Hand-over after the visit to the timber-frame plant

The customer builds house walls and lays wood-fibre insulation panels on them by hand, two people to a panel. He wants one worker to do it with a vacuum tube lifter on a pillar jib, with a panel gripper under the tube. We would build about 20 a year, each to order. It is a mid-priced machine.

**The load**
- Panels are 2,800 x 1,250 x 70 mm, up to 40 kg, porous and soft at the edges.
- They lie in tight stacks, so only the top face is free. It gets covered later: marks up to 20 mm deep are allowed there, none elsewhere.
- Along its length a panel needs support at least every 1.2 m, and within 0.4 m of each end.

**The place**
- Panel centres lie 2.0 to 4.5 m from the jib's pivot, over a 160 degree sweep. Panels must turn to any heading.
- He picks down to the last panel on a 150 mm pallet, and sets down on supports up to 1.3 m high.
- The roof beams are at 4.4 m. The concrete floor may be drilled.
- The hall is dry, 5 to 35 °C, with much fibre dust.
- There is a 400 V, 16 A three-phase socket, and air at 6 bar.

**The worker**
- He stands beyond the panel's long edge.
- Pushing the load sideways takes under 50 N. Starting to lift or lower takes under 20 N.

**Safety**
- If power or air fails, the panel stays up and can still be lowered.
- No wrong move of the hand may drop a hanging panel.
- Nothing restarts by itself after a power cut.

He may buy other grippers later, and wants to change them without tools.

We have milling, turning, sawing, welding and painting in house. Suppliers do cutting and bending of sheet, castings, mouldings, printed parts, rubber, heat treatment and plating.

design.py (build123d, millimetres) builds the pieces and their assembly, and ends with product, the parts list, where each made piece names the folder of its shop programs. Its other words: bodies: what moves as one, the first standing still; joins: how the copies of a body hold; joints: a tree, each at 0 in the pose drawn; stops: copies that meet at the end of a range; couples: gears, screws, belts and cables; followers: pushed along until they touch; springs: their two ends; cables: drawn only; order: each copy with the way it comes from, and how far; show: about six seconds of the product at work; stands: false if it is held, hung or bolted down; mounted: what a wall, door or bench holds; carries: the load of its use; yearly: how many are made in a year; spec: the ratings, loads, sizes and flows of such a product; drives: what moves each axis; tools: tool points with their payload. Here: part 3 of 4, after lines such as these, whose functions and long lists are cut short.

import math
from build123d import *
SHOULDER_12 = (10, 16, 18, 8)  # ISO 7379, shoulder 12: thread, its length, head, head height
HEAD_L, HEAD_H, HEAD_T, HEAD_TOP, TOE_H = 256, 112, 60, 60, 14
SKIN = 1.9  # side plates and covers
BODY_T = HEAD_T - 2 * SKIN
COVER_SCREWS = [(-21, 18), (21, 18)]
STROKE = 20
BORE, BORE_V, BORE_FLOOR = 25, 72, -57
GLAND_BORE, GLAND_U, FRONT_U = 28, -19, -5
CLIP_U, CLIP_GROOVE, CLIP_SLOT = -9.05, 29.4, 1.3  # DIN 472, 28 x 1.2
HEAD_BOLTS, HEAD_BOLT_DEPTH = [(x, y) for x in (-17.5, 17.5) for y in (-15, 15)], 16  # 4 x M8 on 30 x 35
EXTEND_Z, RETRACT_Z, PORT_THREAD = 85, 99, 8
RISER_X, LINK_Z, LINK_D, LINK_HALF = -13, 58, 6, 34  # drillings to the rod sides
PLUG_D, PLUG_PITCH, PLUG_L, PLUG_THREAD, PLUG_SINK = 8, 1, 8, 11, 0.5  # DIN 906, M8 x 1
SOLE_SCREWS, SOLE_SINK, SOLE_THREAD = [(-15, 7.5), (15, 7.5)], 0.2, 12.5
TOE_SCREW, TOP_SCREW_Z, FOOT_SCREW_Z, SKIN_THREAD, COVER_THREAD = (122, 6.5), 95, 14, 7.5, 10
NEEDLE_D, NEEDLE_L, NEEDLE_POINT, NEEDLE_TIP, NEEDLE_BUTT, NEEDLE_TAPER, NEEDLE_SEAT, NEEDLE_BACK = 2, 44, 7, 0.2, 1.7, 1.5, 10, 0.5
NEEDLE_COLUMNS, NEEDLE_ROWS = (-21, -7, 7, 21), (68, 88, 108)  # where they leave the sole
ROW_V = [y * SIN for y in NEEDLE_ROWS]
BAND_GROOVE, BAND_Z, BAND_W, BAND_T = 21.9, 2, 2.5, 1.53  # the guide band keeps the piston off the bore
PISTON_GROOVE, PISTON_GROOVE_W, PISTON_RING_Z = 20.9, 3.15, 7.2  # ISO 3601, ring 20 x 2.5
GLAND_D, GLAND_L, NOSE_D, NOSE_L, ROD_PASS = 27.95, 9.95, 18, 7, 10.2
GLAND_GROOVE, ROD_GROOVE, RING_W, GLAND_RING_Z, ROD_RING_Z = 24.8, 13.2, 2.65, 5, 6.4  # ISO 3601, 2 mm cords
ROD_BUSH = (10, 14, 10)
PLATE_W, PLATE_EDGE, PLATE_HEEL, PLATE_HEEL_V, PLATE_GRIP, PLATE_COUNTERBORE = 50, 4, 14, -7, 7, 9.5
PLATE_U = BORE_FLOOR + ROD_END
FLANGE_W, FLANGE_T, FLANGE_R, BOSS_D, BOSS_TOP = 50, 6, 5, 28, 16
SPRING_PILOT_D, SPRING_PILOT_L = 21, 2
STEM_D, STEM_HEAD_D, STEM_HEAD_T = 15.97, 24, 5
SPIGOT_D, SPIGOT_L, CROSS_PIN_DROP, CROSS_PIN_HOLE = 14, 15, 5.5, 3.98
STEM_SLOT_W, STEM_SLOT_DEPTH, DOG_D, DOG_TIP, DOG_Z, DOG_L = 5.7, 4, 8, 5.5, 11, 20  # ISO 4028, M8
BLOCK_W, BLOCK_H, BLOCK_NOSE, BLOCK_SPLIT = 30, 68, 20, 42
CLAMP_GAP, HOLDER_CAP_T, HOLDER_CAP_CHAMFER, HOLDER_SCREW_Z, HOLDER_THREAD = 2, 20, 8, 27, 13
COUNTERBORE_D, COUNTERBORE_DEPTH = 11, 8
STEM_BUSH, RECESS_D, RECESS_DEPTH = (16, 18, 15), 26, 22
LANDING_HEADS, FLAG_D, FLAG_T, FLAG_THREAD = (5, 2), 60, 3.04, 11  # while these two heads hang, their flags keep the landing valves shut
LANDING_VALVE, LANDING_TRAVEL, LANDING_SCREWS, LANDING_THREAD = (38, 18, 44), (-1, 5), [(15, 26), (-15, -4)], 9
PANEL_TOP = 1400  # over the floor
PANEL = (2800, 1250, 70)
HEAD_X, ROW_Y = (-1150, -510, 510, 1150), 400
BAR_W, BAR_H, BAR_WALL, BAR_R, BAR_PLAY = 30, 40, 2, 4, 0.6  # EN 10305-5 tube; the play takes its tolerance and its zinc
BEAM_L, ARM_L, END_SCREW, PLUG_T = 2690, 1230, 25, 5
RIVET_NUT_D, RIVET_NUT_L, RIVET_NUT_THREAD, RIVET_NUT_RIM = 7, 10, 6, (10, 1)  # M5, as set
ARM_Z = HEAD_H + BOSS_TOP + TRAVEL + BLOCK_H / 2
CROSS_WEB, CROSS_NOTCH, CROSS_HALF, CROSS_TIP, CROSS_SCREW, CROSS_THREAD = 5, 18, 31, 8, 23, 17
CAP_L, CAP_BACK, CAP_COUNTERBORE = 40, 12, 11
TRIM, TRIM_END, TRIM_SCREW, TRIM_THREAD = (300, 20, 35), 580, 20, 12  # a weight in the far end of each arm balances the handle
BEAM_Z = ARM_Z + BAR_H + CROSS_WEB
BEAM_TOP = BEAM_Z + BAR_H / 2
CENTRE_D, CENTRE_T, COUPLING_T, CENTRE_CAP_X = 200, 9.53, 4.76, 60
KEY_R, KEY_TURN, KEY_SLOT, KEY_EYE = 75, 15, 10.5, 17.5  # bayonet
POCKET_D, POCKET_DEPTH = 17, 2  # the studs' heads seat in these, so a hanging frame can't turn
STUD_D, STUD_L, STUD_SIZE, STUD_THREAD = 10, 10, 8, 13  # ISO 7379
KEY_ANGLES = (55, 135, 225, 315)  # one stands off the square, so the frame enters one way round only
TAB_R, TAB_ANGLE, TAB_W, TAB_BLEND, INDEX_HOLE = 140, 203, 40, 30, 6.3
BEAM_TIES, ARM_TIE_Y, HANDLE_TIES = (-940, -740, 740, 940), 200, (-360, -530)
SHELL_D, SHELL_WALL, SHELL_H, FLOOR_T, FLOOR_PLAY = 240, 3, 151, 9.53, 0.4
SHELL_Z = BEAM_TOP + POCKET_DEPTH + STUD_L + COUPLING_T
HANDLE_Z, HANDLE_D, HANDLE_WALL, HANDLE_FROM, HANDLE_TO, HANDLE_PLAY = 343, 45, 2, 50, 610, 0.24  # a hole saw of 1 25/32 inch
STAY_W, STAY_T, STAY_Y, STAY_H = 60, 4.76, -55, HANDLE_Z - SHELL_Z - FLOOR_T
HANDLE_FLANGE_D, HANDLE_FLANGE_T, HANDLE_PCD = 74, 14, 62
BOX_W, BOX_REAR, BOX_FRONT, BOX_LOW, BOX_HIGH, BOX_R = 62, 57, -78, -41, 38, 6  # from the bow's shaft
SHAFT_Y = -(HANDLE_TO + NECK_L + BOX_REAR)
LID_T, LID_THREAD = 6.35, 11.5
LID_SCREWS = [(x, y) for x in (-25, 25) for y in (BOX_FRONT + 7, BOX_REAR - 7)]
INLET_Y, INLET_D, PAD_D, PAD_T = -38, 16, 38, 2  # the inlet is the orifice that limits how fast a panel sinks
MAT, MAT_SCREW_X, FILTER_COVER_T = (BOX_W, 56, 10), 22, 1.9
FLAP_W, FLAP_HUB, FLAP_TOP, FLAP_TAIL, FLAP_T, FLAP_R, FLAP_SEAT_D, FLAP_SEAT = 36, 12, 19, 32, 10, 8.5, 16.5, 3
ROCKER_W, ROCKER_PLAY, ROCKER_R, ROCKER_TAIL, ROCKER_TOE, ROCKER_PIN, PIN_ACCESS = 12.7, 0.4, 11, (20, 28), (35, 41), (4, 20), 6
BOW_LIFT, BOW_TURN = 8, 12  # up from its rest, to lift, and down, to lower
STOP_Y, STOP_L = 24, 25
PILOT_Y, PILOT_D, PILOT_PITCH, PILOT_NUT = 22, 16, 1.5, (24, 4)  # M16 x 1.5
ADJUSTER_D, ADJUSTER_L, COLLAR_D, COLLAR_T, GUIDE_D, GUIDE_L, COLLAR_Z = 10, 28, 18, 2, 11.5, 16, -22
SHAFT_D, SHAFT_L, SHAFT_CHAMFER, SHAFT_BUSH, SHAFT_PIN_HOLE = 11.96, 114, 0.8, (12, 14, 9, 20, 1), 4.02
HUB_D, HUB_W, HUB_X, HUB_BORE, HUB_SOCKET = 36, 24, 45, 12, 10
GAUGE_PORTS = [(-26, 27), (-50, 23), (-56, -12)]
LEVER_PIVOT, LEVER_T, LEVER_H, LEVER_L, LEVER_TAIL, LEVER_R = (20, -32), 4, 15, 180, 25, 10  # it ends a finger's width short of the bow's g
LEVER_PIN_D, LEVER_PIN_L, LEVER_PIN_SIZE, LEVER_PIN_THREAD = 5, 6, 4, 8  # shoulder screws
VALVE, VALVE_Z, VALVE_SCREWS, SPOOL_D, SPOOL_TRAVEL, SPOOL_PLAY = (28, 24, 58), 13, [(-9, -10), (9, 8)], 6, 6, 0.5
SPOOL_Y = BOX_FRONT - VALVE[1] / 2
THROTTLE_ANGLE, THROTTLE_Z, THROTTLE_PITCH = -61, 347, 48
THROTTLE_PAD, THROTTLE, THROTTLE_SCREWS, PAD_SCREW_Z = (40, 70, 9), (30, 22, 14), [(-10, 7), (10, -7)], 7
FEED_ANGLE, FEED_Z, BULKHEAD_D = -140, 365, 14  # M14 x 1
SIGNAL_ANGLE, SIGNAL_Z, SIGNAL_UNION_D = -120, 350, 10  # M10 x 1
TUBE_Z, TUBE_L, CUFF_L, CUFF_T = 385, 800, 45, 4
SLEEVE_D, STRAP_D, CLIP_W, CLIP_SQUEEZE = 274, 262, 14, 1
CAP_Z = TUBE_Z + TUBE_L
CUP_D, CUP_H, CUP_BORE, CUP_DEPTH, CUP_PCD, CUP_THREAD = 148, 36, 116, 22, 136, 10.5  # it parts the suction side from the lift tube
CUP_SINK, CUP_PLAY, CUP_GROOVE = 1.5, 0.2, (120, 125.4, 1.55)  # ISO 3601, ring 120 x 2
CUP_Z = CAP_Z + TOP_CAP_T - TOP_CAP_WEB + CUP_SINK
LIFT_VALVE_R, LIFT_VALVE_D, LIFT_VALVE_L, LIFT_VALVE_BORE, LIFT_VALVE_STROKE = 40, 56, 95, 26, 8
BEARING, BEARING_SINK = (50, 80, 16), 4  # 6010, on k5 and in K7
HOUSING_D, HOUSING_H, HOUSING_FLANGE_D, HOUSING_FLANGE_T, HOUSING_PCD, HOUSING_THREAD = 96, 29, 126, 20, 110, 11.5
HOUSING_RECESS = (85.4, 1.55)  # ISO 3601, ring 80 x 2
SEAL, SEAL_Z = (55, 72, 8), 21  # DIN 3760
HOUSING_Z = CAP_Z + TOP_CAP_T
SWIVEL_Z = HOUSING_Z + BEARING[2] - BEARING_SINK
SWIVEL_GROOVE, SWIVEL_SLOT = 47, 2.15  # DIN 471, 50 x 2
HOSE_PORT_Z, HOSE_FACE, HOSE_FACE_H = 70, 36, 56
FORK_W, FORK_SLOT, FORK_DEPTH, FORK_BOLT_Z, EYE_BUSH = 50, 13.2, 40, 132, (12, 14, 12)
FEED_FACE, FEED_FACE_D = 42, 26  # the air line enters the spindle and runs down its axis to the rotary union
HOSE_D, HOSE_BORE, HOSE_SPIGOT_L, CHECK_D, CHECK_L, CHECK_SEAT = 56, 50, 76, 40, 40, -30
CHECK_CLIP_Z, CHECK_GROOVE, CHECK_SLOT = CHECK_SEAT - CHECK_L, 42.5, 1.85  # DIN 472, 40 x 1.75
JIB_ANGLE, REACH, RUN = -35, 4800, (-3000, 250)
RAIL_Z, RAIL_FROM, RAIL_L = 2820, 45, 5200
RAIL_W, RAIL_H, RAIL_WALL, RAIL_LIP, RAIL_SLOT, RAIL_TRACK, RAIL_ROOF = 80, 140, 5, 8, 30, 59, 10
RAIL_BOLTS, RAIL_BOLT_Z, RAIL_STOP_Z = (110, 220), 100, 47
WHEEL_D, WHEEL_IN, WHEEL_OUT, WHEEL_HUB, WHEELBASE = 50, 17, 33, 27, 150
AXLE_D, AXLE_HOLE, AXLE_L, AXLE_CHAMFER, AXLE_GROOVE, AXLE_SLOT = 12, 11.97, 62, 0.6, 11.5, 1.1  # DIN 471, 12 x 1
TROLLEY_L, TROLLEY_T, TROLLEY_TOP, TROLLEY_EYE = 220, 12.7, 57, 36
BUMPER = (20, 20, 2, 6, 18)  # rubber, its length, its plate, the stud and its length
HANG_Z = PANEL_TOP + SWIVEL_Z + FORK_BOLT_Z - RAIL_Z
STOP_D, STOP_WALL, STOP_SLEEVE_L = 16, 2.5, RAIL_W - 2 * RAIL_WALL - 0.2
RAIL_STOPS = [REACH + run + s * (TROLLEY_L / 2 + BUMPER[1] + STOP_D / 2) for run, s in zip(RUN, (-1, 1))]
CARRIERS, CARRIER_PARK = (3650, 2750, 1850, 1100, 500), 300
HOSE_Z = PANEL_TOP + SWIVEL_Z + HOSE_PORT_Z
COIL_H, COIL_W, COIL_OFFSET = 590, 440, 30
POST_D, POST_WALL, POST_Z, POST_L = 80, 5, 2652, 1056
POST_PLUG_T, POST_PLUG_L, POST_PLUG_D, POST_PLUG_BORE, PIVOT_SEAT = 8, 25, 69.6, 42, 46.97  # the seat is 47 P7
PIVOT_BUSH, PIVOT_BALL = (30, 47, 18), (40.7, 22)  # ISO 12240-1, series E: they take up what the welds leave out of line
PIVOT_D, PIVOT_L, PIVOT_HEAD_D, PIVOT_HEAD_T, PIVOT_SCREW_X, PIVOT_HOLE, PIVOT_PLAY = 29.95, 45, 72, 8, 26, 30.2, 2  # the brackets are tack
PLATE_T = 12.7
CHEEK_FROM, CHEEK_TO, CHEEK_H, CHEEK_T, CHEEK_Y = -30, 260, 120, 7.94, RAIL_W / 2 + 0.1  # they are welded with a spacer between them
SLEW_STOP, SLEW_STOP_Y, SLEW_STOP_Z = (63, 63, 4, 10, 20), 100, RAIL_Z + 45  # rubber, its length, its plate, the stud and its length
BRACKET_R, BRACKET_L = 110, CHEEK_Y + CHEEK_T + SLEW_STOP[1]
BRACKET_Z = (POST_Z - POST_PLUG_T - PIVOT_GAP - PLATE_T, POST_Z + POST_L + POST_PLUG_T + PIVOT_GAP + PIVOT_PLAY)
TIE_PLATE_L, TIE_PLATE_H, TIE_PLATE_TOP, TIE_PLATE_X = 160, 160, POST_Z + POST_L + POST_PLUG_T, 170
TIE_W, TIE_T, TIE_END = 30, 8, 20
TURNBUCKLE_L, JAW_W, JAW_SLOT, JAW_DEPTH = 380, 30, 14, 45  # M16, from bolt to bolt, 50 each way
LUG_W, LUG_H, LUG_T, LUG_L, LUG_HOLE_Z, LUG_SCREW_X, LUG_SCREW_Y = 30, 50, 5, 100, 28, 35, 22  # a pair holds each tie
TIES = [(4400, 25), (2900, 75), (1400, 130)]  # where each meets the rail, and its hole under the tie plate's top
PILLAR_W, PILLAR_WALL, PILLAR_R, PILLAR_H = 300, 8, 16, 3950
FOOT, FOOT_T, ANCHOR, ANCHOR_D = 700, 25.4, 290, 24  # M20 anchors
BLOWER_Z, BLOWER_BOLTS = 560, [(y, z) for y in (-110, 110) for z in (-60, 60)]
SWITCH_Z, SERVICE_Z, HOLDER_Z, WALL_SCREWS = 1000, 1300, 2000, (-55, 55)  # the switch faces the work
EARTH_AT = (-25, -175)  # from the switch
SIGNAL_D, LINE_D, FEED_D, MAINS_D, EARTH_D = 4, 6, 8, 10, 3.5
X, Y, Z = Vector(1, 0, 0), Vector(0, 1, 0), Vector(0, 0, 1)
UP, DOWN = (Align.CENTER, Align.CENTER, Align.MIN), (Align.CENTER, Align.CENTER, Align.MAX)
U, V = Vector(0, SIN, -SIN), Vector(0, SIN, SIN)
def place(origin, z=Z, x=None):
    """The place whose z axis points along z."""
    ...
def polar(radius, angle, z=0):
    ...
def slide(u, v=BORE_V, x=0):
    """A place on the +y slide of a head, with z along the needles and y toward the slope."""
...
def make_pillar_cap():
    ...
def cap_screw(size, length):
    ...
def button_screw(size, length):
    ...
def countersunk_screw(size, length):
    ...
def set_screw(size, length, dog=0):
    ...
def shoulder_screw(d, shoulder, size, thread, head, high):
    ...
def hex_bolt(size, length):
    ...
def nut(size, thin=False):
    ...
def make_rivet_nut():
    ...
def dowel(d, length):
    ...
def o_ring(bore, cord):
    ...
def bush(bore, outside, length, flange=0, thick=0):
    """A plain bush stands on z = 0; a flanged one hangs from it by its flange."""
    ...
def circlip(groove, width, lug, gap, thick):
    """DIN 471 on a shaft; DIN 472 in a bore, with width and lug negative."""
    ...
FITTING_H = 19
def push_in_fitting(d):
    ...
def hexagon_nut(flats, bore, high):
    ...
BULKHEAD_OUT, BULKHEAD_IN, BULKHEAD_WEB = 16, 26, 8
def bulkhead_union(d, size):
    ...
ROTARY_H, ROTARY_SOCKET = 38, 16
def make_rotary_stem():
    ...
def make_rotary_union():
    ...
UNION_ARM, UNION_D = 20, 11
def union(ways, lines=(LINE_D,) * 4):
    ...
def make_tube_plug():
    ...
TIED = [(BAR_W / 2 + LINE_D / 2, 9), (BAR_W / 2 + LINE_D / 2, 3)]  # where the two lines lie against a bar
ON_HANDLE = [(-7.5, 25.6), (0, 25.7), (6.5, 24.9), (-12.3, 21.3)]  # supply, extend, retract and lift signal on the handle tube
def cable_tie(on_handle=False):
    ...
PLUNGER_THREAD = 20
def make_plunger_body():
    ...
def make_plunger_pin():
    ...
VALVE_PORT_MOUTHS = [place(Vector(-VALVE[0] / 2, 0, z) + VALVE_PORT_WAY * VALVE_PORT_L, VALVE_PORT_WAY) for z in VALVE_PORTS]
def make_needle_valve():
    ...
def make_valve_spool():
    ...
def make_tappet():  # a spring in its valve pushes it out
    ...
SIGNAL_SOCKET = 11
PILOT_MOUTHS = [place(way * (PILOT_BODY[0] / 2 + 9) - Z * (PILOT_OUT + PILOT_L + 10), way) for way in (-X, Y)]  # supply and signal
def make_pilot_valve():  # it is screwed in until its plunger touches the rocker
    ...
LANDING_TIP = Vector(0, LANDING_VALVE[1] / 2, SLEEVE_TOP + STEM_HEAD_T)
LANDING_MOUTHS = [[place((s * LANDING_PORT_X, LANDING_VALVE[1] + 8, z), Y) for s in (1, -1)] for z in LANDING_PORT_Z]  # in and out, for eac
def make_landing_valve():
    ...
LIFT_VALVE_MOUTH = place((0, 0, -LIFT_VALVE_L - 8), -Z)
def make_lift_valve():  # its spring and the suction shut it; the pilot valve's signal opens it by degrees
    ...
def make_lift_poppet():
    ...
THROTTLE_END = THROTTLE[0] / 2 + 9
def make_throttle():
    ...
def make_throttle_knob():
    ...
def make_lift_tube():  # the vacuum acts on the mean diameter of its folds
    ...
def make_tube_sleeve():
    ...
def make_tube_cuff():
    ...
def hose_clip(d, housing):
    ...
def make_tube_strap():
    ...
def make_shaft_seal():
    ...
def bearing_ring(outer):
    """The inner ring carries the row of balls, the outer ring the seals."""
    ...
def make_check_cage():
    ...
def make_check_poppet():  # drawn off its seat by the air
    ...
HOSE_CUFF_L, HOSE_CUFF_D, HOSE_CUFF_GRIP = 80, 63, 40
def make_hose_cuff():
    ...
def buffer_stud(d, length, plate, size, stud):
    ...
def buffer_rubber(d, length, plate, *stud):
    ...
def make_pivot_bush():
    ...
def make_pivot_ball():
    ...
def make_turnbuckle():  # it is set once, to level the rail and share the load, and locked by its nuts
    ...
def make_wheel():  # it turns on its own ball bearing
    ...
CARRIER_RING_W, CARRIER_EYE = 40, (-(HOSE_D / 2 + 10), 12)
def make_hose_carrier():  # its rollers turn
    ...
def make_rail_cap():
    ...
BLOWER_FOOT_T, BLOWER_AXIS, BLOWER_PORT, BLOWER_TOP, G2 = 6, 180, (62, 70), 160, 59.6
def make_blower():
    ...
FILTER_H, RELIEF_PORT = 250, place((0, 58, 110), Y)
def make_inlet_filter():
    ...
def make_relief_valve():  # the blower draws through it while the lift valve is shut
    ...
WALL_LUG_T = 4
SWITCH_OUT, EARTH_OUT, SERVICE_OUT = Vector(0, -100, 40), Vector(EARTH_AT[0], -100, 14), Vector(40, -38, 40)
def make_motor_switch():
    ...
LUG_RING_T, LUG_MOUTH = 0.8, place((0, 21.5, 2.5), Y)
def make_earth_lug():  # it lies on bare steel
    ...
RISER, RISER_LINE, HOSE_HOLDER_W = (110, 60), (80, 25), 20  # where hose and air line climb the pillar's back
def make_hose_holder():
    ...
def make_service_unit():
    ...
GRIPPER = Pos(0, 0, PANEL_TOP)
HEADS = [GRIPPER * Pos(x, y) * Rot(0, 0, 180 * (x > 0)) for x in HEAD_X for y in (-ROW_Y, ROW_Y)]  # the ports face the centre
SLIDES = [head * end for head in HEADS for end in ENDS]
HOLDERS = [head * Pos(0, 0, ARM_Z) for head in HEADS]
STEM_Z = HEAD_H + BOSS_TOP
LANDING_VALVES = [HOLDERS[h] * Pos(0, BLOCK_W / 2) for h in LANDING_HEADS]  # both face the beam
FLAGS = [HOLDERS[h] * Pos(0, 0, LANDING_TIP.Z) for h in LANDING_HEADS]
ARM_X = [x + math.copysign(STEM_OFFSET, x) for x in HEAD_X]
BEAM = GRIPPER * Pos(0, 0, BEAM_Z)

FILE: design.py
ARMS = [GRIPPER * Pos(x, 0, ARM_Z) * Rot(0, 0, 90) for x in ARM_X]
BAR_ENDS = [b * end * Pos(length / 2, 0) for b, length in [(BEAM, BEAM_L)] + [(a, ARM_L) for a in ARMS] for end in ENDS]
UNDER = place((0, 0, -BAR_H / 2), -Z)
CROSS_CAPS = [c for x, arm in zip(ARM_X, ARMS) for c in (BEAM * Pos(x, 0, BAR_H / 2), arm * UNDER)]
CENTRE_CAPS = [BEAM * Pos(s * CENTRE_CAP_X, 0) * UNDER for s in (-1, 1)]
CAP_SCREWS = [Pos(0, s * CROSS_SCREW, CAP_BACK - CAP_COUNTERBORE) for s in (-1, 1)]
HOLDER_CAP = place((-BLOCK_SPLIT - CLAMP_GAP, 0, 0), -X, Z)
NEEDLES = [slide(v - NEEDLE_BACK - NEEDLE_L + STROKE, v, x) for v in ROW_V for x in NEEDLE_COLUMNS]
SKINS = [place((-BODY_T / 2, 0, 0), -X, -Y), place((BODY_T / 2, 0, 0), X, Y)]
SKIN_SCREWS = [skin * Pos(y, z, SKIN) for skin, top in zip(SKINS, (TOP_SCREW_Z, FOOT_SCREW_Z)) for y, z in (TOE_SCREW, (-TOE_SCREW[0], TOE_SCREW[1]), (0, top))]
PORTS = [place((BODY_T / 2, 0, z), X) for z in (EXTEND_Z, RETRACT_Z)]
COUPLING = GRIPPER * Pos(0, 0, BEAM_TOP + POCKET_DEPTH + STUD_L)  # the centre plate hangs on the heads of the studs
PLUNGER = COUPLING * Pos(polar(TAB_R, TAB_ANGLE, PLUNGER_THREAD + 0.3))
HANDLE = GRIPPER * place((0, -HANDLE_TO, HANDLE_Z), -Y)
BOX = GRIPPER * Pos(0, SHAFT_Y, HANDLE_Z)
LID = BOX * Pos(0, 0, BOX_HIGH)
STOP_TIP_Z = tail_height(FLAP_TOP, STOP_Y + 1.9, BOW_TURN)
PILOT = BOX * Pos(0, PILOT_Y, -ROCKER_R)
SUPPLY_TEE = BOX * place((-54, 50, 45), -X, Y)
NEEDLE_VALVE = BOX * Pos(0, SPOOL_Y, VALVE_Z)
PAD = GRIPPER * radial(THROTTLE_ANGLE, THROTTLE_Z)
THROTTLES = [PAD * Pos(0, s * THROTTLE_PITCH / 2, THROTTLE_PAD[2]) for s in (1, -1)]
FEED, SIGNAL = [GRIPPER * radial(angle, z) for _, angle, z in SHELL_UNIONS]
SWIVEL = GRIPPER * Rot(0, 0, JIB_ANGLE)
SPINDLE = SWIVEL * Pos(0, 0, SWIVEL_Z)
SPIGOT = SPINDLE * place((0, HOSE_FACE, HOSE_PORT_Z), -Y)
TOP_FEED = SPINDLE * place((-FEED_FACE, 0, HOSE_PORT_Z), -X)
CUP = SWIVEL * Pos(0, 0, CUP_Z)
ROTARY, FEED_FITTING, LIFT_VALVE = CUP * Pos(0, 0, -CUP_DEPTH), CUP * place((0, 0, -CUP_H), -Z), CUP * Pos(LIFT_VALVE_R, 0, -CUP_H)
PIVOT = Pos(polar(-REACH, JIB_ANGLE))
JIB = PIVOT * Rot(0, 0, JIB_ANGLE)
RAIL = JIB * Pos(0, 0, RAIL_Z)
TROLLEY = RAIL * Pos(REACH, 0)
WHEELS = [TROLLEY * place((x, 0, z), Y * s) for x, z in AXLES for s in (-1, 1)]
BUMPERS = [TROLLEY * place((s * TROLLEY_L / 2, 0, RAIL_STOP_Z), X * s) for s in (-1, 1)]
PILLAR = PIVOT * Pos(-BRACKET_L - PILLAR_W / 2, 0, FOOT_T)
PINS = [PIVOT * place((0, 0, BRACKET_Z[0])), PIVOT * place((0, 0, BRACKET_Z[1] + PLATE_T), -Z)]
PLUGS = [JIB * place((0, 0, POST_Z)), JIB * place((0, 0, POST_Z + POST_L), -Z)]
PIVOT_BEARINGS = [p * Pos(0, 0, PIVOT_BUSH[2] / 2 - POST_PLUG_T) for p in PLUGS]
SLEW_STOPS = [PILLAR * place((PILLAR_W / 2, s * SLEW_STOP_Y, SLEW_STOP_Z - FOOT_T), X) for s in (-1, 1)]
TURNBUCKLES = [JIB * place(a, Y, (b - a).normalized()) * Pos(TURNBUCKLE_L / 2, 0) for a, b in TIE_ENDS]
JAW_BOLTS = [p * Pos(s * TURNBUCKLE_L / 2, 0, -JAW_W / 2) for p in TURNBUCKLES for s in (-1, 1)]
TIE_PLACES = [p * Pos((TURNBUCKLE_L + span) / 2, 0, -TIE_T / 2) for p, span in zip(TURNBUCKLES, TIE_SPANS)]
BLOWER, SERVICE, HOSE_HOLDER = [PILLAR * place((-PILLAR_W / 2, 0, z), -X, -Y) for z in (BLOWER_Z, SERVICE_Z, HOLDER_Z)]
SWITCH = PILLAR * place((PILLAR_W / 2, 0, SWITCH_Z), X, Y)
EARTH = SWITCH * Pos(*EARTH_AT)
INLET_FILTER = BLOWER * place((BLOWER_PORT[0], BLOWER_TOP, BLOWER_PORT[1]), Y, -X)
HOSE_CUFFS = [SPIGOT * place((0, 0, HOSE_CUFF_GRIP - HOSE_SPIGOT_L), -Z), INLET_FILTER * Pos(0, 0, FILTER_H - HOSE_CUFF_GRIP)]
CUFFS = [GRIPPER * Pos(0, 0, z) for z in (TUBE_Z, CAP_Z - CUFF_L)]
UNION_GAP = UNION_D + 1
CENTRE_TEES = [GRIPPER * Pos(-300, 0, BEAM_TOP + UNION_GAP * (1.5 - k)) * Rot(0, 0, 180) for k in (0, 1)]
CROSSES = [GRIPPER * Pos(x, 0, BEAM_TOP + CAP_BACK + UNION_GAP * (1.5 - k)) for x in ARM_X[1:3] for k in (0, 1)]
END_TEES = [GRIPPER * Pos(s * 1100, 0, 328 - (UNION_GAP + 2) * k) * Rot(0, 0, 90 * s) for s in (-1, 1) for k in (0, 1)]


def make_panel():
    with BuildPart() as panel:
        Box(*PANEL, align=DOWN)
        with Locations(*[GRIPPER.inverse() * s * n * Pos(0, 0, NEEDLE_L + 0.5) for s in SLIDES for n in NEEDLES]):  # what the needles have pierced
            Bored(NEEDLE_D, STROKE + 2 * NEEDLE_D)
    return panel.part


if __name__ == "__main__":
    head_body, side_plate, port_plate, slope_cover, sole = make_head_body(), make_side_plate(), make_port_plate(), make_slope_cover(), make_sole()
    piston, gland, needle_plate, needle, port_fitting = make_piston(), make_gland(), make_needle_plate(), make_needle(), push_in_fitting(LINE_D)
    piston_ring, gland_ring, rod_ring, rod_bush, gland_clip = o_ring(20, 2.5), o_ring(24, 2), o_ring(10, 2), bush(*ROD_BUSH), circlip(CLIP_GROOVE, -2.9, -4.8, 5.4, 1.2)
    head_flange, stem, head_spring, holder_block, holder_cap = make_head_flange(), make_stem(), make_head_spring(), make_holder_block(), make_holder_cap()
    stem_bush, cross_pin, dog_screw, dog_nut, passage_plug = bush(*STEM_BUSH), dowel(4, 24), set_screw(DOG_D, DOG_L, DOG_TIP), nut(DOG_D, True), set_screw(PLUG_D, PLUG_L)
    cross_arm, cross_block, clamp_cap, tube_plug, rivet_nut = make_cross_arm(), make_cross_block(), make_clamp_cap(), make_tube_plug(), make_rivet_nut()
    skin_screw, cover_screw, end_screw, sole_screw = button_screw(3, 8), button_screw(4, 10), button_screw(5, 12), countersunk_screw(4, 16)
    rod_screw, head_bolt, holder_screw, clamp_screw, centre_screw = cap_screw(5, 16), cap_screw(8, 20), cap_screw(6, 25), cap_screw(6, 35), cap_screw(6, 50)
    coupling_stud, lever_pivot = shoulder_screw(STUD_D, STUD_L, STUD_SIZE, STUD_THREAD, 16, 7), shoulder_screw(LEVER_PIN_D, LEVER_PIN_L, LEVER_PIN_SIZE, LEVER_PIN_THREAD, 9, 4)
    flange_screw, lid_screw, filter_screw, valve_screw, throttle_screw = cap_screw(5, 25), cap_screw(4, 16), button_screw(4, 16), cap_screw(4, 30), cap_screw(3, 20)
    pad_screw, housing_screw, wall_screw, lug_screw, cup_screw = button_screw(3, 12), cap_screw(6, 30), cap_screw(6, 12), cap_screw(10, 30), cap_screw(6, 45)
    shaft_bush, bow_hub, hub_pin, spacer, lever_stop = bush(*SHAFT_BUSH), make_bow_hub(), dowel(4, 30), pipe(8, 1.85, MAT[2]), cap_screw(4, 6)
    throttle, throttle_knob, bulkhead, tee, cross = make_throttle(), make_throttle_knob(), bulkhead_union(FEED_D, BULKHEAD_D), union([X, -X, Y]), union([X, -X, Y, -Y])
    bar_tie, beam_tie, handle_tie = cable_tie(), cable_tie(), cable_tie(True)
    tube_cuff, tube_clip, tube_strap = make_tube_cuff(), hose_clip(SHELL_D + 2 * CUFF_T - CLIP_SQUEEZE, 4.8), make_tube_strap()
    hose_cuff, cuff_clip, hose_carrier = make_hose_cuff(), hose_clip(HOSE_D + 2 - CLIP_SQUEEZE, 9), make_hose_carrier()
    bumper_stud, bumper, slew_stop_stud, slew_stop, blower_screw = buffer_stud(*BUMPER), buffer_rubber(*BUMPER), buffer_stud(*SLEW_STOP), buffer_rubber(*SLEW_STOP), cap_screw(8, 16)
    guide_band, guide_sleeve, trim_weight, trim_screw, gauge_plug = pipe(BAND_GROOVE + 2 * BAND_T, BAND_T, BAND_W), make_guide_sleeve(), make_trim_weight(), button_screw(6, 12), button_screw(6, 8)
    landing_valve, tappet, landing_screw, stem_flag = make_landing_valve(), make_tappet(), cap_screw(4, 25), make_stem_flag()
    turnbuckle, jaw_bolt, nut_plate, pivot_ball = make_turnbuckle(), shoulder_screw(12, JAW_W, *SHOULDER_12), make_nut_plate(), make_pivot_ball()
    axle, wheel, stop_sleeve, axle_clip = make_axle(), make_wheel(), make_stop_sleeve(), circlip(AXLE_GROOVE, 1.8, 3.3, 3.3, 1)
    rail_lug, post_plug, cheek, pivot_pin, bracket, gusset = make_rail_lug(), make_post_plug(), make_cheek(), make_pivot_pin(), make_bracket(), make_gusset()
    pivot_bush, rail_bolt, stop_bolt, tie_bolt, nut_12, nut_10 = make_pivot_bush(), hex_bolt(12, 120), hex_bolt(10, 100), hex_bolt(12, 40), nut(12), nut(10)
    assembly = Compound(children=[
        PILLAR * Pos(0, 0, -FOOT_T) * make_pillar_foot(),  # Pillar foot-1
        PILLAR * make_pillar(),  # Pillar-1
        PILLAR * Pos(0, 0, PILLAR_H) * make_pillar_cap(),  # Pillar cap-1
        *[PILLAR * Rot(0, 0, a) * place((PILLAR_W / 2, PLATE_T / 2, 0), -Y) * gusset for a in (0, 90, 180, 270)],  # Gusset
        *[PIVOT * Pos(0, 0, z) * bracket for z in BRACKET_Z],  # Bracket
        *[p * pivot_pin for p in PINS],  # Pivot pin
        *[p * place((*s, -PIVOT_HEAD_T), -Z) * head_bolt for p in PINS for s in PIVOT_SCREWS],  # Pivot screw
        *[p * slew_stop_stud for p in SLEW_STOPS],  # Slew stop stud
        *[p * slew_stop for p in SLEW_STOPS],  # Slew stop
        BLOWER * make_blower(),  # Blower-1
        *[BLOWER * Pos(*p, BLOWER_FOOT_T) * blower_screw for p in BLOWER_BOLTS],  # Blower screw
        INLET_FILTER * make_inlet_filter(),  # Inlet filter-1
        INLET_FILTER * RELIEF_PORT * make_relief_valve(),  # Relief valve-1
        SWITCH * make_motor_switch(),  # Motor switch-1
        SERVICE * make_service_unit(),  # Air service unit-1
        HOSE_HOLDER * make_hose_holder(),  # Hose holder-1
        *[p * Pos(x, 0, WALL_LUG_T) * wall_screw for p in (SWITCH, SERVICE, HOSE_HOLDER) for x in WALL_SCREWS],  # Wall screw
        EARTH * make_earth_lug(),  # Earth lug-1
        EARTH * Pos(0, 0, LUG_RING_T) * cap_screw(6, 8),  # Earth screw-1
        JIB * Pos(0, 0, POST_Z) * make_post(),  # Post-1
        *[p * post_plug for p in PLUGS],  # Post plug
        *[p * pivot_bush for p in PIVOT_BEARINGS],  # Pivot bush
        *[p * pivot_ball for p in PIVOT_BEARINGS],  # Pivot ball
        *[RAIL * place((0, y, 0), -Y) * cheek for y in (-CHEEK_Y, CHEEK_Y + CHEEK_T)],  # Cheek
        JIB * place((0, PLATE_T / 2, TIE_PLATE_TOP), -Y) * make_tie_plate(),  # Tie plate-1
        RAIL * make_rail(),  # Rail-1
        RAIL * Pos(RAIL_FROM + RAIL_L, 0) * make_rail_cap(),  # Rail cap-1
        *[RAIL * place((x, CHEEK_Y + CHEEK_T, RAIL_BOLT_Z), Y) * rail_bolt for x in RAIL_BOLTS],  # Rail bolt
        *[RAIL * place((x, -CHEEK_Y - CHEEK_T, RAIL_BOLT_Z), -Y) * nut_12 for x in RAIL_BOLTS],  # Rail nut
        *[RAIL * place((x, -STOP_SLEEVE_L / 2, RAIL_STOP_Z), Y) * stop_sleeve for x in RAIL_STOPS],  # Stop sleeve
        *[RAIL * place((x, RAIL_W / 2, RAIL_STOP_Z), Y) * stop_bolt for x in RAIL_STOPS],  # Stop bolt
        *[RAIL * place((x, -RAIL_W / 2, RAIL_STOP_Z), -Y) * nut_10 for x in RAIL_STOPS],  # Stop nut
        *[RAIL * Pos(x, 0, RAIL_H - RAIL_ROOF - PLATE_T) * nut_plate for x, _ in TIES],  # Nut plate
        *[RAIL * Pos(x, 0, RAIL_H) * end * Pos(0, TIE_T / 2) * rail_lug for x, _ in TIES for end in ENDS],  # Rail lug
        *[RAIL * Pos(*p, RAIL_H + LUG_T) * lug_screw for p in RAIL_TOP_HOLES],  # Lug screw
        TIE_PLACES[0] * make_long_tie(),  # Long tie-1
        TIE_PLACES[1] * make_middle_tie(),  # Middle tie-1
        TIE_PLACES[2] * make_short_tie(),  # Short tie-1
        *[p * turnbuckle for p in TURNBUCKLES],  # Turnbuckle
        *[p * jaw_bolt for p in JAW_BOLTS],  # Jaw bolt

        *[p * place((0, 0, 0), -Z) * nut_10 for p in JAW_BOLTS],  # Jaw nut
        *[JIB * place(p + Y * (TIE_T / 2 + LUG_T), Y) * tie_bolt for _, p in TIE_ENDS],  # Tie bolt
        *[JIB * place(p - Y * (TIE_T / 2 + LUG_T), -Y) * nut_12 for _, p in TIE_ENDS],  # Tie nut
        *[RAIL * Pos(x, 0) * hose_carrier for x in CARRIERS],  # Hose carrier
        TROLLEY * place((0, TROLLEY_T / 2, 0), -Y) * make_trolley_plate(),  # Trolley plate-1
        TROLLEY * place((0, -EYE_BUSH[2] / 2, HANG_Z), Y) * bush(*EYE_BUSH),  # Eye bush-1
        *[p * bumper_stud for p in BUMPERS],  # Bumper stud
        *[p * bumper for p in BUMPERS],  # Bumper
        *[p * axle for p in WHEELS[::2]],  # Axle
        *[p * wheel for p in WHEELS],  # Wheel
        *[p * Pos(0, 0, WHEEL_HUB + 0.05) * axle_clip for p in WHEELS],  # Axle clip
        SPINDLE * make_swivel_body(),  # Swivel body-1
        SPINDLE * place((0, -FORK_W / 2, FORK_BOLT_Z), Y) * shoulder_screw(12, FORK_W, *SHOULDER_12),  # Hanger bolt-1
        SPINDLE * place((0, -FORK_W / 2, FORK_BOLT_Z), -Y) * nut_10,  # Hanger nut-1
        SPIGOT * make_hose_spigot(),  # Hose spigot-1
        SPIGOT * place((0, 0, CHECK_SEAT), -Z) * make_check_cage(),  # Non-return valve-1
        SPIGOT * place((0, 0, CHECK_SEAT), -Z) * make_check_poppet(),  # Non-return poppet-1
        SPIGOT * place((0, 0, CHECK_CLIP_Z - 0.05), -Z) * circlip(CHECK_GROOVE, -3.9, -5.8, 7, 1.75),  # Spigot clip-1
        *[p * hose_cuff for p in HOSE_CUFFS],  # Hose cuff
        *[p * Pos(0, 0, HOSE_CUFF_GRIP / 2) * cuff_clip for p in HOSE_CUFFS],  # Hose clip
        SPINDLE * Pos(0, 0, -BEARING[2]) * bearing_ring(False),  # Bearing inner ring-1
        SPINDLE * Pos(0, 0, -BEARING[2]) * bearing_ring(True),  # Bearing outer ring-1
        SPINDLE * Pos(0, 0, -BEARING[2] - 2.05) * circlip(SWIVEL_GROOVE, 5.1, 6.9, 6.3, 2),  # Swivel clip-1
        SWIVEL * Pos(0, 0, HOUSING_Z) * make_bearing_housing(),  # Bearing housing-1
        SWIVEL * Pos(0, 0, HOUSING_Z + HOUSING_RECESS[1] / 2) * o_ring(BEARING[1], 2),  # Housing ring-1
        SWIVEL * Pos(0, 0, HOUSING_Z + SEAL_Z - 1) * make_shaft_seal(),  # Swivel seal-1
        *[SWIVEL * Pos(p + Z * (HOUSING_Z + HOUSING_FLANGE_T)) * housing_screw for p in HOUSING_SCREWS],  # Housing screw
        SWIVEL * Pos(0, 0, CAP_Z) * make_top_cap(),  # Top cap-1
        CUP * make_valve_cup(),  # Valve cup-1
        CUP * Pos(0, 0, -CUP_GROOVE[2] / 2) * o_ring(CUP_GROOVE[0], 2),  # Cup ring-1
        *[CUP * place(p - Z * CUP_H, -Z) * cup_screw for p in CUP_SCREWS],  # Cup screw
        LIFT_VALVE * make_lift_valve(),  # Lift valve-1
        LIFT_VALVE * make_lift_poppet(),  # Lift poppet-1
        ROTARY * make_rotary_stem(),  # Rotary stem-1
        ROTARY * make_rotary_union(),  # Rotary union-1
        FEED_FITTING * push_in_fitting(FEED_D),  # Feed fitting-1
        *[p * bulkhead for p in (FEED, TOP_FEED)],  # Bulkhead union
        SIGNAL * bulkhead_union(SIGNAL_D, SIGNAL_UNION_D),  # Signal union-1
        GRIPPER * Pos(0, 0, TUBE_Z + CUFF_L) * make_lift_tube(),  # Lift tube-1
        GRIPPER * Pos(0, 0, TUBE_Z + CUFF_L) * make_tube_sleeve(),  # Tube sleeve-1
        *[p * tube_cuff for p in CUFFS],  # Tube cuff
        *[p * Pos(0, 0, CUFF_L / 2) * tube_clip for p in CUFFS],  # Tube clip
        CUFFS[0] * tube_strap,  # Tube strap-1
        CUFFS[1] * place((0, 0, CUFF_L), -Z) * tube_strap,  # Tube strap-2
        GRIPPER * Pos(0, 0, SHELL_Z) * make_control_shell(),  # Control shell-1
        GRIPPER * Pos(0, 0, SHELL_Z) * make_control_floor(),  # Control floor-1
        GRIPPER * place((0, STAY_Y, HANDLE_Z), -Y) * make_handle_stay(),  # Handle stay-1
        GRIPPER * place((0, -HANDLE_FROM, HANDLE_Z), -Y) * make_handle_tube(),  # Handle tube-1
        HANDLE * Pos(0, 0, -HANDLE_FLANGE_T) * make_handle_flange(),  # Handle flange-1
        HANDLE * make_neck(),  # Neck-1
        HANDLE * Pos(0, 0, NECK_RING_Z) * o_ring(37, 2),  # Neck ring-1
        *[HANDLE * place(p - Z * HANDLE_FLANGE_T, -Z) * flange_screw for p in HANDLE_SCREWS],  # Flange screw
        BOX * make_valve_box(),  # Valve box-1
        LID * make_valve_lid(),  # Valve lid-1
        *[LID * Pos(*p, LID_T) * lid_screw for p in LID_SCREWS],  # Lid screw
        BOX * Pos(0, STOP_Y, STOP_TIP_Z + STOP_L) * hex_bolt(5, STOP_L),  # Flap stop-1
        LID * Pos(0, STOP_Y, LID_T) * nut(5, True),  # Flap stop nut-1
        LID * Pos(0, INLET_Y, LID_T) * make_filter_mat(),  # Filter mat-1
        *[LID * Pos(*p, LID_T) * spacer for p in MAT_SCREWS],  # Filter spacer
        LID * Pos(0, INLET_Y, LID_T + MAT[2]) * make_filter_cover(),  # Filter cover-1
        *[LID * Pos(*p, LID_T + MAT[2] + FILTER_COVER_T) * filter_screw for p in MAT_SCREWS],  # Filter screw
        *[BOX * place((BOX_W / 2, *p), X) * gauge_plug for p in GAUGE_PORTS],  # Gauge plug
        PILOT * make_pilot_valve(),  # Pilot valve-1
        PILOT * tappet,  # Pilot plunger-1
        BOX * place((0, PILOT_Y, BOX_LOW), -Z) * hexagon_nut(PILOT_NUT[0], PILOT_D, PILOT_NUT[1]),  # Pilot nut-1
        BOX * Pos(0, INLET_Y, COLLAR_Z) * make_spring_adjuster(),  # Spring adjuster-1
        BOX * place((0, INLET_Y, BOX_LOW), -Z) * nut(10, True),  # Adjuster nut-1
        BOX * Pos(0, INLET_Y, COLLAR_Z + COLLAR_T) * make_valve_spring(),  # Valve spring-1
        *[BOX * place((s * BOX_W / 2, 0, 0), X * s) * shaft_bush for s in (-1, 1)],  # Shaft bush
        BOX * make_valve_flap(),  # Valve flap-1
        LID * Pos(0, INLET_Y, -PAD_T) * make_flap_pad(),  # Flap pad-1
        BOX * place((-ROCKER_W / 2, 0, 0), X) * make_bow_rocker(),  # Bow rocker-1
        BOX * Pos(0, 0, -ROCKER_PIN[1] / 2) * dowel(*ROCKER_PIN),  # Flap pin-1
        BOX * place((0, 0, 0), X) * make_bow_shaft(),  # Bow shaft-1
        *[BOX * place((s * HUB_X, 0, 0), X) * bow_hub for s in (-1, 1)],  # Bow hub
        *[BOX * Pos(s * HUB_X, 0, -15) * hub_pin for s in (-1, 1)],  # Hub pin
        BOX * make_control_bow(),  # Control bow-1
        BOX * Pos(0, *LEVER_PIVOT) * make_release_lever(),  # Release lever-1
        BOX * place((0, SPOOL_Y, LEVER_PIVOT[1]), X) * make_release_bar(),  # Release bar-1
        *[BOX * place((s * BOX_W / 2, *LEVER_PIVOT), X * s) * lever_pivot for s in (-1, 1)],  # Lever pivot
        *[BOX * place((s * BOX_W / 2, *LEVER_STOP_AT), X * s) * lever_stop for s in (-1, 1)],  # Lever stop
        NEEDLE_VALVE * make_needle_valve(),  # Needle valve-1
        NEEDLE_VALVE * make_valve_spool(),  # Valve spool-1
        *[NEEDLE_VALVE * place((x, -VALVE[1] / 2, z), -Y) * valve_screw for x, z in VALVE_SCREWS],  # Valve screw
        PAD * make_throttle_pad(),  # Throttle pad-1
        *[PAD * Pos(0, s * PAD_SCREW_Z, THROTTLE_PAD[2]) * pad_screw for s in (-1, 1)],  # Pad screw
        *[p * throttle for p in THROTTLES],  # Throttle
        *[p * throttle_knob for p in THROTTLES],  # Throttle knob
        *[p * Pos(*s, THROTTLE[2]) * throttle_screw for p in THROTTLES for s in THROTTLE_SCREWS],  # Throttle screw
        *[GRIPPER * place((0, y, HANDLE_Z), -Y) * handle_tie for y in HANDLE_TIES],  # Handle tie
        COUPLING * make_coupling_plate(),  # Coupling plate-1
        *[COUPLING * place(polar(KEY_R, a), -Z) * coupling_stud for a in KEY_ANGLES],  # Coupling stud
        PLUNGER * make_plunger_body(),  # Plunger body-1
        PLUNGER * make_plunger_pin(),  # Plunger pin-1
        COUPLING * Pos(polar(TAB_R, TAB_ANGLE, COUPLING_T)) * nut(12, True),  # Plunger nut-1
        GRIPPER * Pos(0, 0, BEAM_TOP) * make_centre_plate(),  # Centre plate-1
        BEAM * make_beam(),  # Beam-1
        *[p * cross_arm for p in ARMS],  # Cross arm
        *[p * Pos(TRIM_END, 0, BAR_WALL - BAR_H / 2) * trim_weight for p in ARMS],  # Trim weight
        *[p * Pos(TRIM_END - TRIM_SCREW, 0) * UNDER * trim_screw for p in ARMS],  # Trim screw
        *[GRIPPER * Pos(x, 0, (ARM_Z + BEAM_Z) / 2) * cross_block for x in ARM_X],  # Cross block
        *[p * clamp_cap for p in CROSS_CAPS + CENTRE_CAPS],  # Clamp cap
        *[p * s * clamp_screw for p in CROSS_CAPS for s in CAP_SCREWS],  # Clamp screw
        *[p * s * centre_screw for p in CENTRE_CAPS for s in CAP_SCREWS],  # Centre screw
        *[p * place((0, 0, 0), X, Z) * tube_plug for p in BAR_ENDS],  # Tube plug
        *[p * Pos(-END_SCREW, 0, BAR_H / 2) * rivet_nut for p in BAR_ENDS],  # Rivet nut
        *[p * Pos(-END_SCREW, 0, BAR_H / 2 + RIVET_NUT_RIM[1]) * end_screw for p in BAR_ENDS],  # End screw
        *[BEAM * place((x, 0, 0), X) * beam_tie for x in BEAM_TIES],  # Beam tie
        *[GRIPPER * place((x, s * ARM_TIE_Y, ARM_Z), Y * math.copysign(1, x), X * -math.copysign(1, x)) * bar_tie for x in ARM_X for s in (-1, 1)],  # Arm tie
        *[p * tee for p in CENTRE_TEES + END_TEES],  # Tee
        SUPPLY_TEE * union([X, -X, Y], (FEED_D, FEED_D, SIGNAL_D)),  # Supply tee-1
        *[p * cross for p in CROSSES],  # Cross union
        *[p * holder_block for p in HOLDERS],  # Holder block
        *[p * HOLDER_CAP * holder_cap for p in HOLDERS],  # Holder cap
        *[p * HOLDER_CAP * Pos(s * HOLDER_SCREW_Z, 0, HOLDER_CAP_T - COUNTERBORE_DEPTH) * holder_screw for p in HOLDERS for s in (-1, 1)],  # Holder screw
        *[p * guide_sleeve for p in HOLDERS],  # Guide sleeve
        *[p * Pos(0, 0, z) * stem_bush for p in HOLDERS for z in (-BLOCK_H / 2, SLEEVE_TOP - STEM_BUSH[2])],  # Stem bush
        *[p * landing_valve for p in LANDING_VALVES],  # Landing valve
        *[p * Pos(LANDING_TIP) * tappet for p in LANDING_VALVES],  # Landing plunger
        *[p * place((x, LANDING_VALVE[1], z), Y) * landing_screw for p in LANDING_VALVES for x, z in LANDING_SCREWS],  # Landing screw
        *[p * stem_flag for p in FLAGS],  # Stem flag
        *[p * Pos(0, 0, FLAG_T) * end_screw for p in FLAGS],  # Flag screw
        *[p * place((STEM_D / 2 - STEM_SLOT_DEPTH + 0.5 + DOG_L, 0, DOG_Z), X) * dog_screw for p in HOLDERS],  # Dog screw
        *[p * place((BLOCK_NOSE, 0, DOG_Z), X) * dog_nut for p in HOLDERS],  # Dog nut
        *[p * Pos(0, 0, STEM_Z - SPRING_PILOT_L) * head_spring for p in HEADS],  # Head spring
        *[p * Pos(0, 0, STEM_Z) * stem for p in HEADS],  # Stem
        *[p * place((0, -12, STEM_Z - CROSS_PIN_DROP), Y) * cross_pin for p in HEADS],  # Stem pin
        *[p * Pos(0, 0, HEAD_H) * head_flange for p in HEADS],  # Head flange
        *[p * Pos(*s, HEAD_H + FLANGE_T) * head_bolt for p in HEADS for s in HEAD_BOLTS],  # Head bolt
        *[p * head_body for p in HEADS],  # Head body
        *[p * s * passage_plug for p in HEADS for s in (Pos(RISER_X, 0, HEAD_H - PLUG_SINK), place((PLUG_SINK - BODY_T / 2, 0, LINK_Z), -X))],  # Passage plug
        *[p * s * port_fitting for p in HEADS for s in PORTS],  # Port fitting
        *[p * SKINS[0] * side_plate for p in HEADS],  # Side plate
        *[p * SKINS[1] * port_plate for p in HEADS],  # Port plate
        *[p * s * skin_screw for p in HEADS for s in SKIN_SCREWS],  # Plate screw
        *[p * COVER * slope_cover for p in SLIDES],  # Slope cover
        *[p * COVER * Pos(*s, SKIN) * cover_screw for p in SLIDES for s in COVER_SCREWS],  # Cover screw
        *[p * sole for p in SLIDES],  # Sole
        *[p * place((*s, SOLE_SINK), -Z) * sole_screw for p in SLIDES for s in SOLE_SCREWS],  # Sole screw
        *[p * slide(GLAND_U) * gland for p in SLIDES],  # Gland
        *[p * slide(GLAND_U - NOSE_L) * rod_bush for p in SLIDES],  # Rod bush
        *[p * slide(GLAND_U + GLAND_RING_Z) * gland_ring for p in SLIDES],  # Gland ring
        *[p * slide(GLAND_U + ROD_RING_Z) * rod_ring for p in SLIDES],  # Rod ring
        *[p * slide(CLIP_U + 0.05) * gland_clip for p in SLIDES],  # Gland clip
        *[p * slide(BORE_FLOOR + STROKE) * piston for p in SLIDES],  # Piston
        *[p * slide(BORE_FLOOR + STROKE + PISTON_RING_Z) * piston_ring for p in SLIDES],  # Piston ring
        *[p * slide(BORE_FLOOR + STROKE + BAND_Z + (RING_W - BAND_W) / 2) * guide_band for p in SLIDES],  # Guide band
        *[p * slide(PLATE_U + STROKE) * needle_plate for p in SLIDES],  # Needle plate
        *[p * slide(PLATE_U + STROKE + PLATE_GRIP) * rod_screw for p in SLIDES],  # Rod screw
        *[p * n * needle for p in SLIDES for n in NEEDLES],  # Needle
        GRIPPER * make_panel(),  # Panel-1
    ])


# ================================================================ copies, hoses and lines
def copies(name, count, group=0):
    """The names of one group of copies, where each group has count of them."""
    return [f"{name}-{group * count + k + 1}" for k in range(count)]


def members(group, **counts):
    return [c for name, count in counts.items() for c in copies(name.replace("_", " "), count, group)]


def xyz(v):
    return [round(c, 4) for c in v]


def at(frame, *point):
    return (frame * Pos(*point)).position


def along(frame, way):
    return at(frame, way) - frame.position


def station(body, frame, point, way=None):
    return body, at(frame, point), None if way is None else along(frame, Vector(way).normalized())


def leaves(body, mouth, depth):
    """A line comes out of the socket whose mouth looks along z."""
    return [station(body, mouth, Z * -depth, Z), station(body, mouth, Z * 2, Z)]


def enters(body, mouth, depth):
    return [(body, point, -way) for body, point, way in leaves(body, mouth, depth)[::-1]]


def line(d, finish, *stations):
    """A station that has no direction of its own takes the mean of the two stretches that meet there."""
    points = [p for _, p, _ in stations]
    ways = [((p - points[k - 1]).normalized() + (points[k + 1] - p).normalized()).normalized() if w is None else w for k, (_, p, w) in enumerate(stations)]
    return {"d": d, "finish": finish, "through": [[body, xyz(p), xyz(w)] for (body, p, _), w in zip(stations, ways)]}


def frame_station(x, y, z, way=None):
    return station("lifter", GRIPPER, (x, y, z), way)


def union_mouth(frame, way):
    return frame * place(way * UNION_ARM, way)


def coil_stations(dx, dz, swell):
    """From the swivel to the pillar: each coil hangs from a carrier."""
    side, drop = swell * COIL_W / 2, HOSE_Z - RAIL_Z - swell * COIL_H / 2
    stations = [station("trolley", TROLLEY, (dx - COIL_LEAD, COIL_OFFSET + side + 40, drop), (-1, 0, -2))]
    for k, x in enumerate(CARRIERS):
        body, top = f"carrier {k + 1}", HOSE_Z - RAIL_Z + dz
        stations += [station(body, RAIL, (x + dx + COIL_LEAD, COIL_OFFSET - side, drop), (-1, 0, 3)),
                     station(body, RAIL, (x + dx, -CARRIER_RING_W / 2, top), Y), station(body, RAIL, (x + dx, CARRIER_RING_W / 2, top), Y),
                     station(body, RAIL, (x + dx - COIL_LEAD, COIL_OFFSET + side, drop), (-1, 0, -3))]
    return stations + [station("jib", RAIL, (CARRIER_PARK + dx, 0, 2 * drop - top), -Y)]


BLUE_LINE, WHITE_LINE = "#3f7fd8 plastic", "white plastic"
COIL_LEAD, SPIRAL_R, SIGNAL_SPIRAL_R, SPIRAL_PITCH, SPIRAL_TURNS = 70, 70, 84, 55, 8
PLUMB = at(GRIPPER, Z * (CAP_Z - 80))
VALVE_MOUTHS = [NEEDLE_VALVE * mouth for mouth in VALVE_PORT_MOUTHS]
INNER_MOUTH, INNER_SOCKET = place((0, 0, -BULKHEAD_IN), -Z), BULKHEAD_IN - BULKHEAD_WEB
HOSE_MOUTHS = [cuff * Pos(0, 0, HOSE_CUFF_L) for cuff in HOSE_CUFFS]
HOSE_SEAT = HOSE_CUFF_L - HOSE_CUFF_GRIP - 8


def through_holder(x, z):
    return [station("pillar", HOSE_HOLDER, (x, s * HOSE_HOLDER_W, z), -Y) for s in (1, -1)]


def suction_hose():
    return line(HOSE_D, "#1f45c8 plastic", *leaves("trolley", HOSE_MOUTHS[0], HOSE_SEAT), *coil_stations(0, 0, 1),
                station("pillar", PILLAR, (PILLAR_W / 3, -PILLAR_W / 2 - 90, 2480), (-2, -1, 0)), station("pillar", HOSE_HOLDER, (RISER[0] + 30, 230, RISER[1]), (-1, -3, 0)),
                *through_holder(*RISER), station("pillar", SERVICE, (RISER[0], 0, RISER[1]), -Y), *enters("pillar", HOSE_MOUTHS[1], HOSE_SEAT))


def supply_line():
    return line(FEED_D, WHITE_LINE, *leaves("trolley", TOP_FEED * Pos(0, 0, BULKHEAD_OUT), BULKHEAD_OUT), station("trolley", TROLLEY, (-115, 70, HOSE_Z - RAIL_Z), Y),
                *coil_stations(*CARRIER_EYE, 1.25), station("pillar", PILLAR, (PILLAR_W / 3, -PILLAR_W / 2 - 90, 2420), (-2, -1, 0)),
                station("pillar", HOSE_HOLDER, (PILLAR_W / 2 + 20, 330, 30)), *through_holder(*RISER_LINE),
                station("pillar", SERVICE, SERVICE_OUT + Vector(45, 45), -Y), *enters("pillar", SERVICE * place(SERVICE_OUT, X), 16))


def spiral_line(d, radius, start, bulkhead, angle):
    """It stretches with the lift tube, inside it: 3.5 m of line or more, for 2.2 m at the lowest."""
    foot = bulkhead.position.Z - PANEL_TOP
    turns = [station("lifter", GRIPPER, polar(radius, angle - 90 * k, foot + SPIRAL_PITCH * k / 4), -polar(8, angle - 90 * (k + 1), 1)) for k in range(4 * SPIRAL_TURNS, 0, -1)]
    return line(d, WHITE_LINE, *start, *turns, *enters("lifter", bulkhead * INNER_MOUTH, INNER_SOCKET))


def box_station(x, y, z, way=None):
    return station("lifter", BOX, (x, y, z), way)


def from_valve(k):
    """Out of port k of the needle valve, and over the bow."""
    return [*leaves("lifter", VALVE_MOUTHS[k], 13), box_station(-BOX_W / 2 - 34 + 3 * k, SPOOL_Y + 44, 62 - 13 * k, Y)]


def on_handle(k):
    return [frame_station(ON_HANDLE[k][0], y, HANDLE_Z + ON_HANDLE[k][1], Y) for y in HANDLE_TIES[::-1]]


def feed_lines():
    """From the spindle through the rotary union, the lift tube and the handle to the needle valve and the pilot valve."""
    down = [*leaves("swivel", FEED_FITTING * Pos(0, 0, FITTING_H), FITTING_H - 3), ("swivel", PLUMB, -Z), frame_station(0, 0, FEED_Z + SPIRAL_PITCH * (SPIRAL_TURNS + 4), -Z)]
    return [spiral_line(FEED_D, SPIRAL_R, down, FEED, FEED_ANGLE),
            line(FEED_D, WHITE_LINE, *leaves("trolley", TOP_FEED * INNER_MOUTH, INNER_SOCKET), station("trolley", SPINDLE, (15, 0, HOSE_PORT_Z - 28), -Z),
                 *enters("trolley", ROTARY * Pos(0, 0, ROTARY_H), ROTARY_SOCKET)),
            line(FEED_D, BLUE_LINE, *leaves("lifter", union_mouth(SUPPLY_TEE, X), 13), *on_handle(0), frame_station(-40, -260, 420), frame_station(-135, -190, 415), frame_station(-150, -130, 375),
                 *enters("lifter", FEED * Pos(0, 0, BULKHEAD_OUT), BULKHEAD_OUT)),
            line(FEED_D, BLUE_LINE, *from_valve(0), *enters("lifter", union_mouth(SUPPLY_TEE, -X), 13)),
            line(SIGNAL_D, BLUE_LINE, *leaves("lifter", union_mouth(SUPPLY_TEE, Y), 13), box_station(-52, 38, -32), *enters("lifter", PILOT * PILOT_MOUTHS[0], SIGNAL_SOCKET))]


def signal_lines():
    """From the pilot valve along the handle and up the lift tube to the lift valve."""
    return [line(SIGNAL_D, BLUE_LINE, *leaves("lifter", PILOT * PILOT_MOUTHS[1], SIGNAL_SOCKET), box_station(-25, 85, -42), box_station(-43, 118, -5), *on_handle(3),
                 frame_station(-60, -260, 358), frame_station(-86, -168, 351), *enters("lifter", SIGNAL * Pos(0, 0, BULKHEAD_OUT), BULKHEAD_OUT)),
            spiral_line(SIGNAL_D, SIGNAL_SPIRAL_R, leaves("swivel", LIFT_VALVE * LIFT_VALVE_MOUTH, SIGNAL_SOCKET), SIGNAL, SIGNAL_ANGLE)]


def to_head(start, head, k):
    """Along a cross arm and down in a loop to one port."""
    frame, side, outward = HEADS[head], math.copysign(1, HEADS[head].position.Y), math.copysign(1, HEADS[head].position.X)
    x = ARM_X[head // 2] - outward * TIED[k][0]
    return line(LINE_D, BLUE_LINE, *start, frame_station(x - outward * 14, side * 125, ARM_Z + 52 - 9 * k), frame_station(x, side * ARM_TIE_Y, ARM_Z + TIED[k][1], Y * side),
                frame_station(frame.position.X - outward * (105 - 14 * k), side * (ROW_Y - 25), 150, (0, side, -2)),
                *enters(f"head {head + 1}", frame * PORTS[k] * Pos(0, 0, FITTING_H), FITTING_H - 3))

def needle_lines(k):
    """All the lines that extend (0) or retract (1) the needles."""
    inlet, outlet = [THROTTLES[k] * place((s * THROTTLE_END, 0, THROTTLE[2] / 2), X * s) for s in (-1, 1)]
    round_handle = [[frame_station(4, -250, 385), frame_station(12, -170, 374)], [frame_station(30, -270, 362), frame_station(24, -175, 318)]][k]
    loop = [[(223, -60, 359), (299, -30, 378), (345, 0, 433), (302, 20, 481), (194, 45, 452), (125, 55, 370), (115, 60, 276)],
            [(221, -60, 326), (314, -30, 371), (389, 0, 424), (334, 25, 446), (228, 50, 431), (133, 65, 370), (122, 70, 276)]][k]
    (first_in, first_out), (second_in, second_out) = [[valve * mouth for mouth in LANDING_MOUTHS[k]] for valve in LANDING_VALVES]
    tee = CENTRE_TEES[k]

    def run(*points, drop=8):
        return [frame_station(x, y, z - drop * k) for x, y, z in points]

    trunks = {-1: run((-420, 0, 296), drop=12),
              1: [*run((-175, 34, 270)), *[frame_station(x, 38, 247 - 7 * k, X) for x in (-70, 70)], *run((210, 34, 252)), *run((308, 12, 292), (370, 0, 335), (449, 0, 343), drop=12)]}
    lines = [line(LINE_D, BLUE_LINE, *from_valve(k + 1), box_station(-BOX_W / 2 - 7, BOX_REAR - 10, 36 - 8 * k, Y), frame_station(-32 - 2 * k, 4 + 4 * k - HANDLE_TO, HANDLE_Z + 39 - 9 * k),
                  *on_handle(k + 1), *round_handle, *enters("lifter", inlet, 14)),
             line(LINE_D, BLUE_LINE, *leaves("lifter", outlet, 14), *[frame_station(*p) for p in loop], *run((170, 130, 226), (330, 225, 222), (460, 275, 222)), *enters("lifter", first_in, 13)),
             line(LINE_D, BLUE_LINE, *leaves("lifter", first_out, 13), *run((503, 240, 230), (465, 100, 233)), *[frame_station(x, 38, 233 - 7 * k, -X) for x in (350, 70, -70)],
                  *run((-290, 28, 212), (-400, -50, 208), (-485, -230, 224)), *enters("lifter", second_in, 13)),
             line(LINE_D, BLUE_LINE, *leaves("lifter", second_out, 13), *run((-490, -245, 246), (-370, -130, 272), drop=10), *enters("lifter", union_mouth(tee, Y), 13))]
    for half, s in enumerate((-1, 1)):
        cross, end_tee = CROSSES[2 * half + k], END_TEES[2 * half + k]
        tied = [frame_station(s * x, TIED[k][0], BEAM_Z + TIED[k][1], X * s) for x in BEAM_TIES[2:]]
        lines += [line(LINE_D, BLUE_LINE, *leaves("lifter", union_mouth(tee, X * -s), 13), *trunks[s], *enters("lifter", union_mouth(cross, X * -s), 13)),
                  line(LINE_D, BLUE_LINE, *leaves("lifter", union_mouth(cross, X * s), 13), frame_station(s * 640, 20, 296 - 11 * k), *tied,
                       frame_station(s * 1015, 21, 292 - 11 * k), *enters("lifter", union_mouth(end_tee, Y), 13))]
        for row, side in enumerate((-1, 1)):
            lines += [to_head(leaves("lifter", union_mouth(cross, Y * side), 13), 2 + 2 * half + row, k),
                      to_head(leaves("lifter", union_mouth(end_tee, X * side * s), 13), 6 * half + row, k)]
    return lines


# ================================================================ order of assembly
def put(names, way=None, travel=None, **more):
    names = [names] if isinstance(names, str) else names
    return {"put": names, **({} if way is None else {"from": xyz(way), "travel": travel}), **more}


def built(name, steps, way, travel, **more):
    return [{"group": name, "steps": steps}, put("@" + name, way, travel, **more)]


def slide_steps(k):
    u, n = along(SLIDES[k], U), k + 1
    return [*built(f"piston {n}", [put(f"Piston-{n}"), put(f"Piston ring-{n}", -u, 10), put(f"Guide band-{n}", in_place="opened")], u, 60),
            *built(f"gland {n}", [put(f"Gland-{n}"), put(f"Rod bush-{n}", -u, 12), put([f"Gland ring-{n}", f"Rod ring-{n}"], u, 8)], u, 65),
            put(f"Gland clip-{n}", u, 45),
            *built(f"needles {n}", [put(f"Needle plate-{n}"), put(copies("Needle", len(NEEDLES), k), u, 12)], u, 20),
            put(f"Rod screw-{n}", u, 35), put(f"Sole-{n}", u, 35), put(copies("Sole screw", 2, k), -Z, 18)]
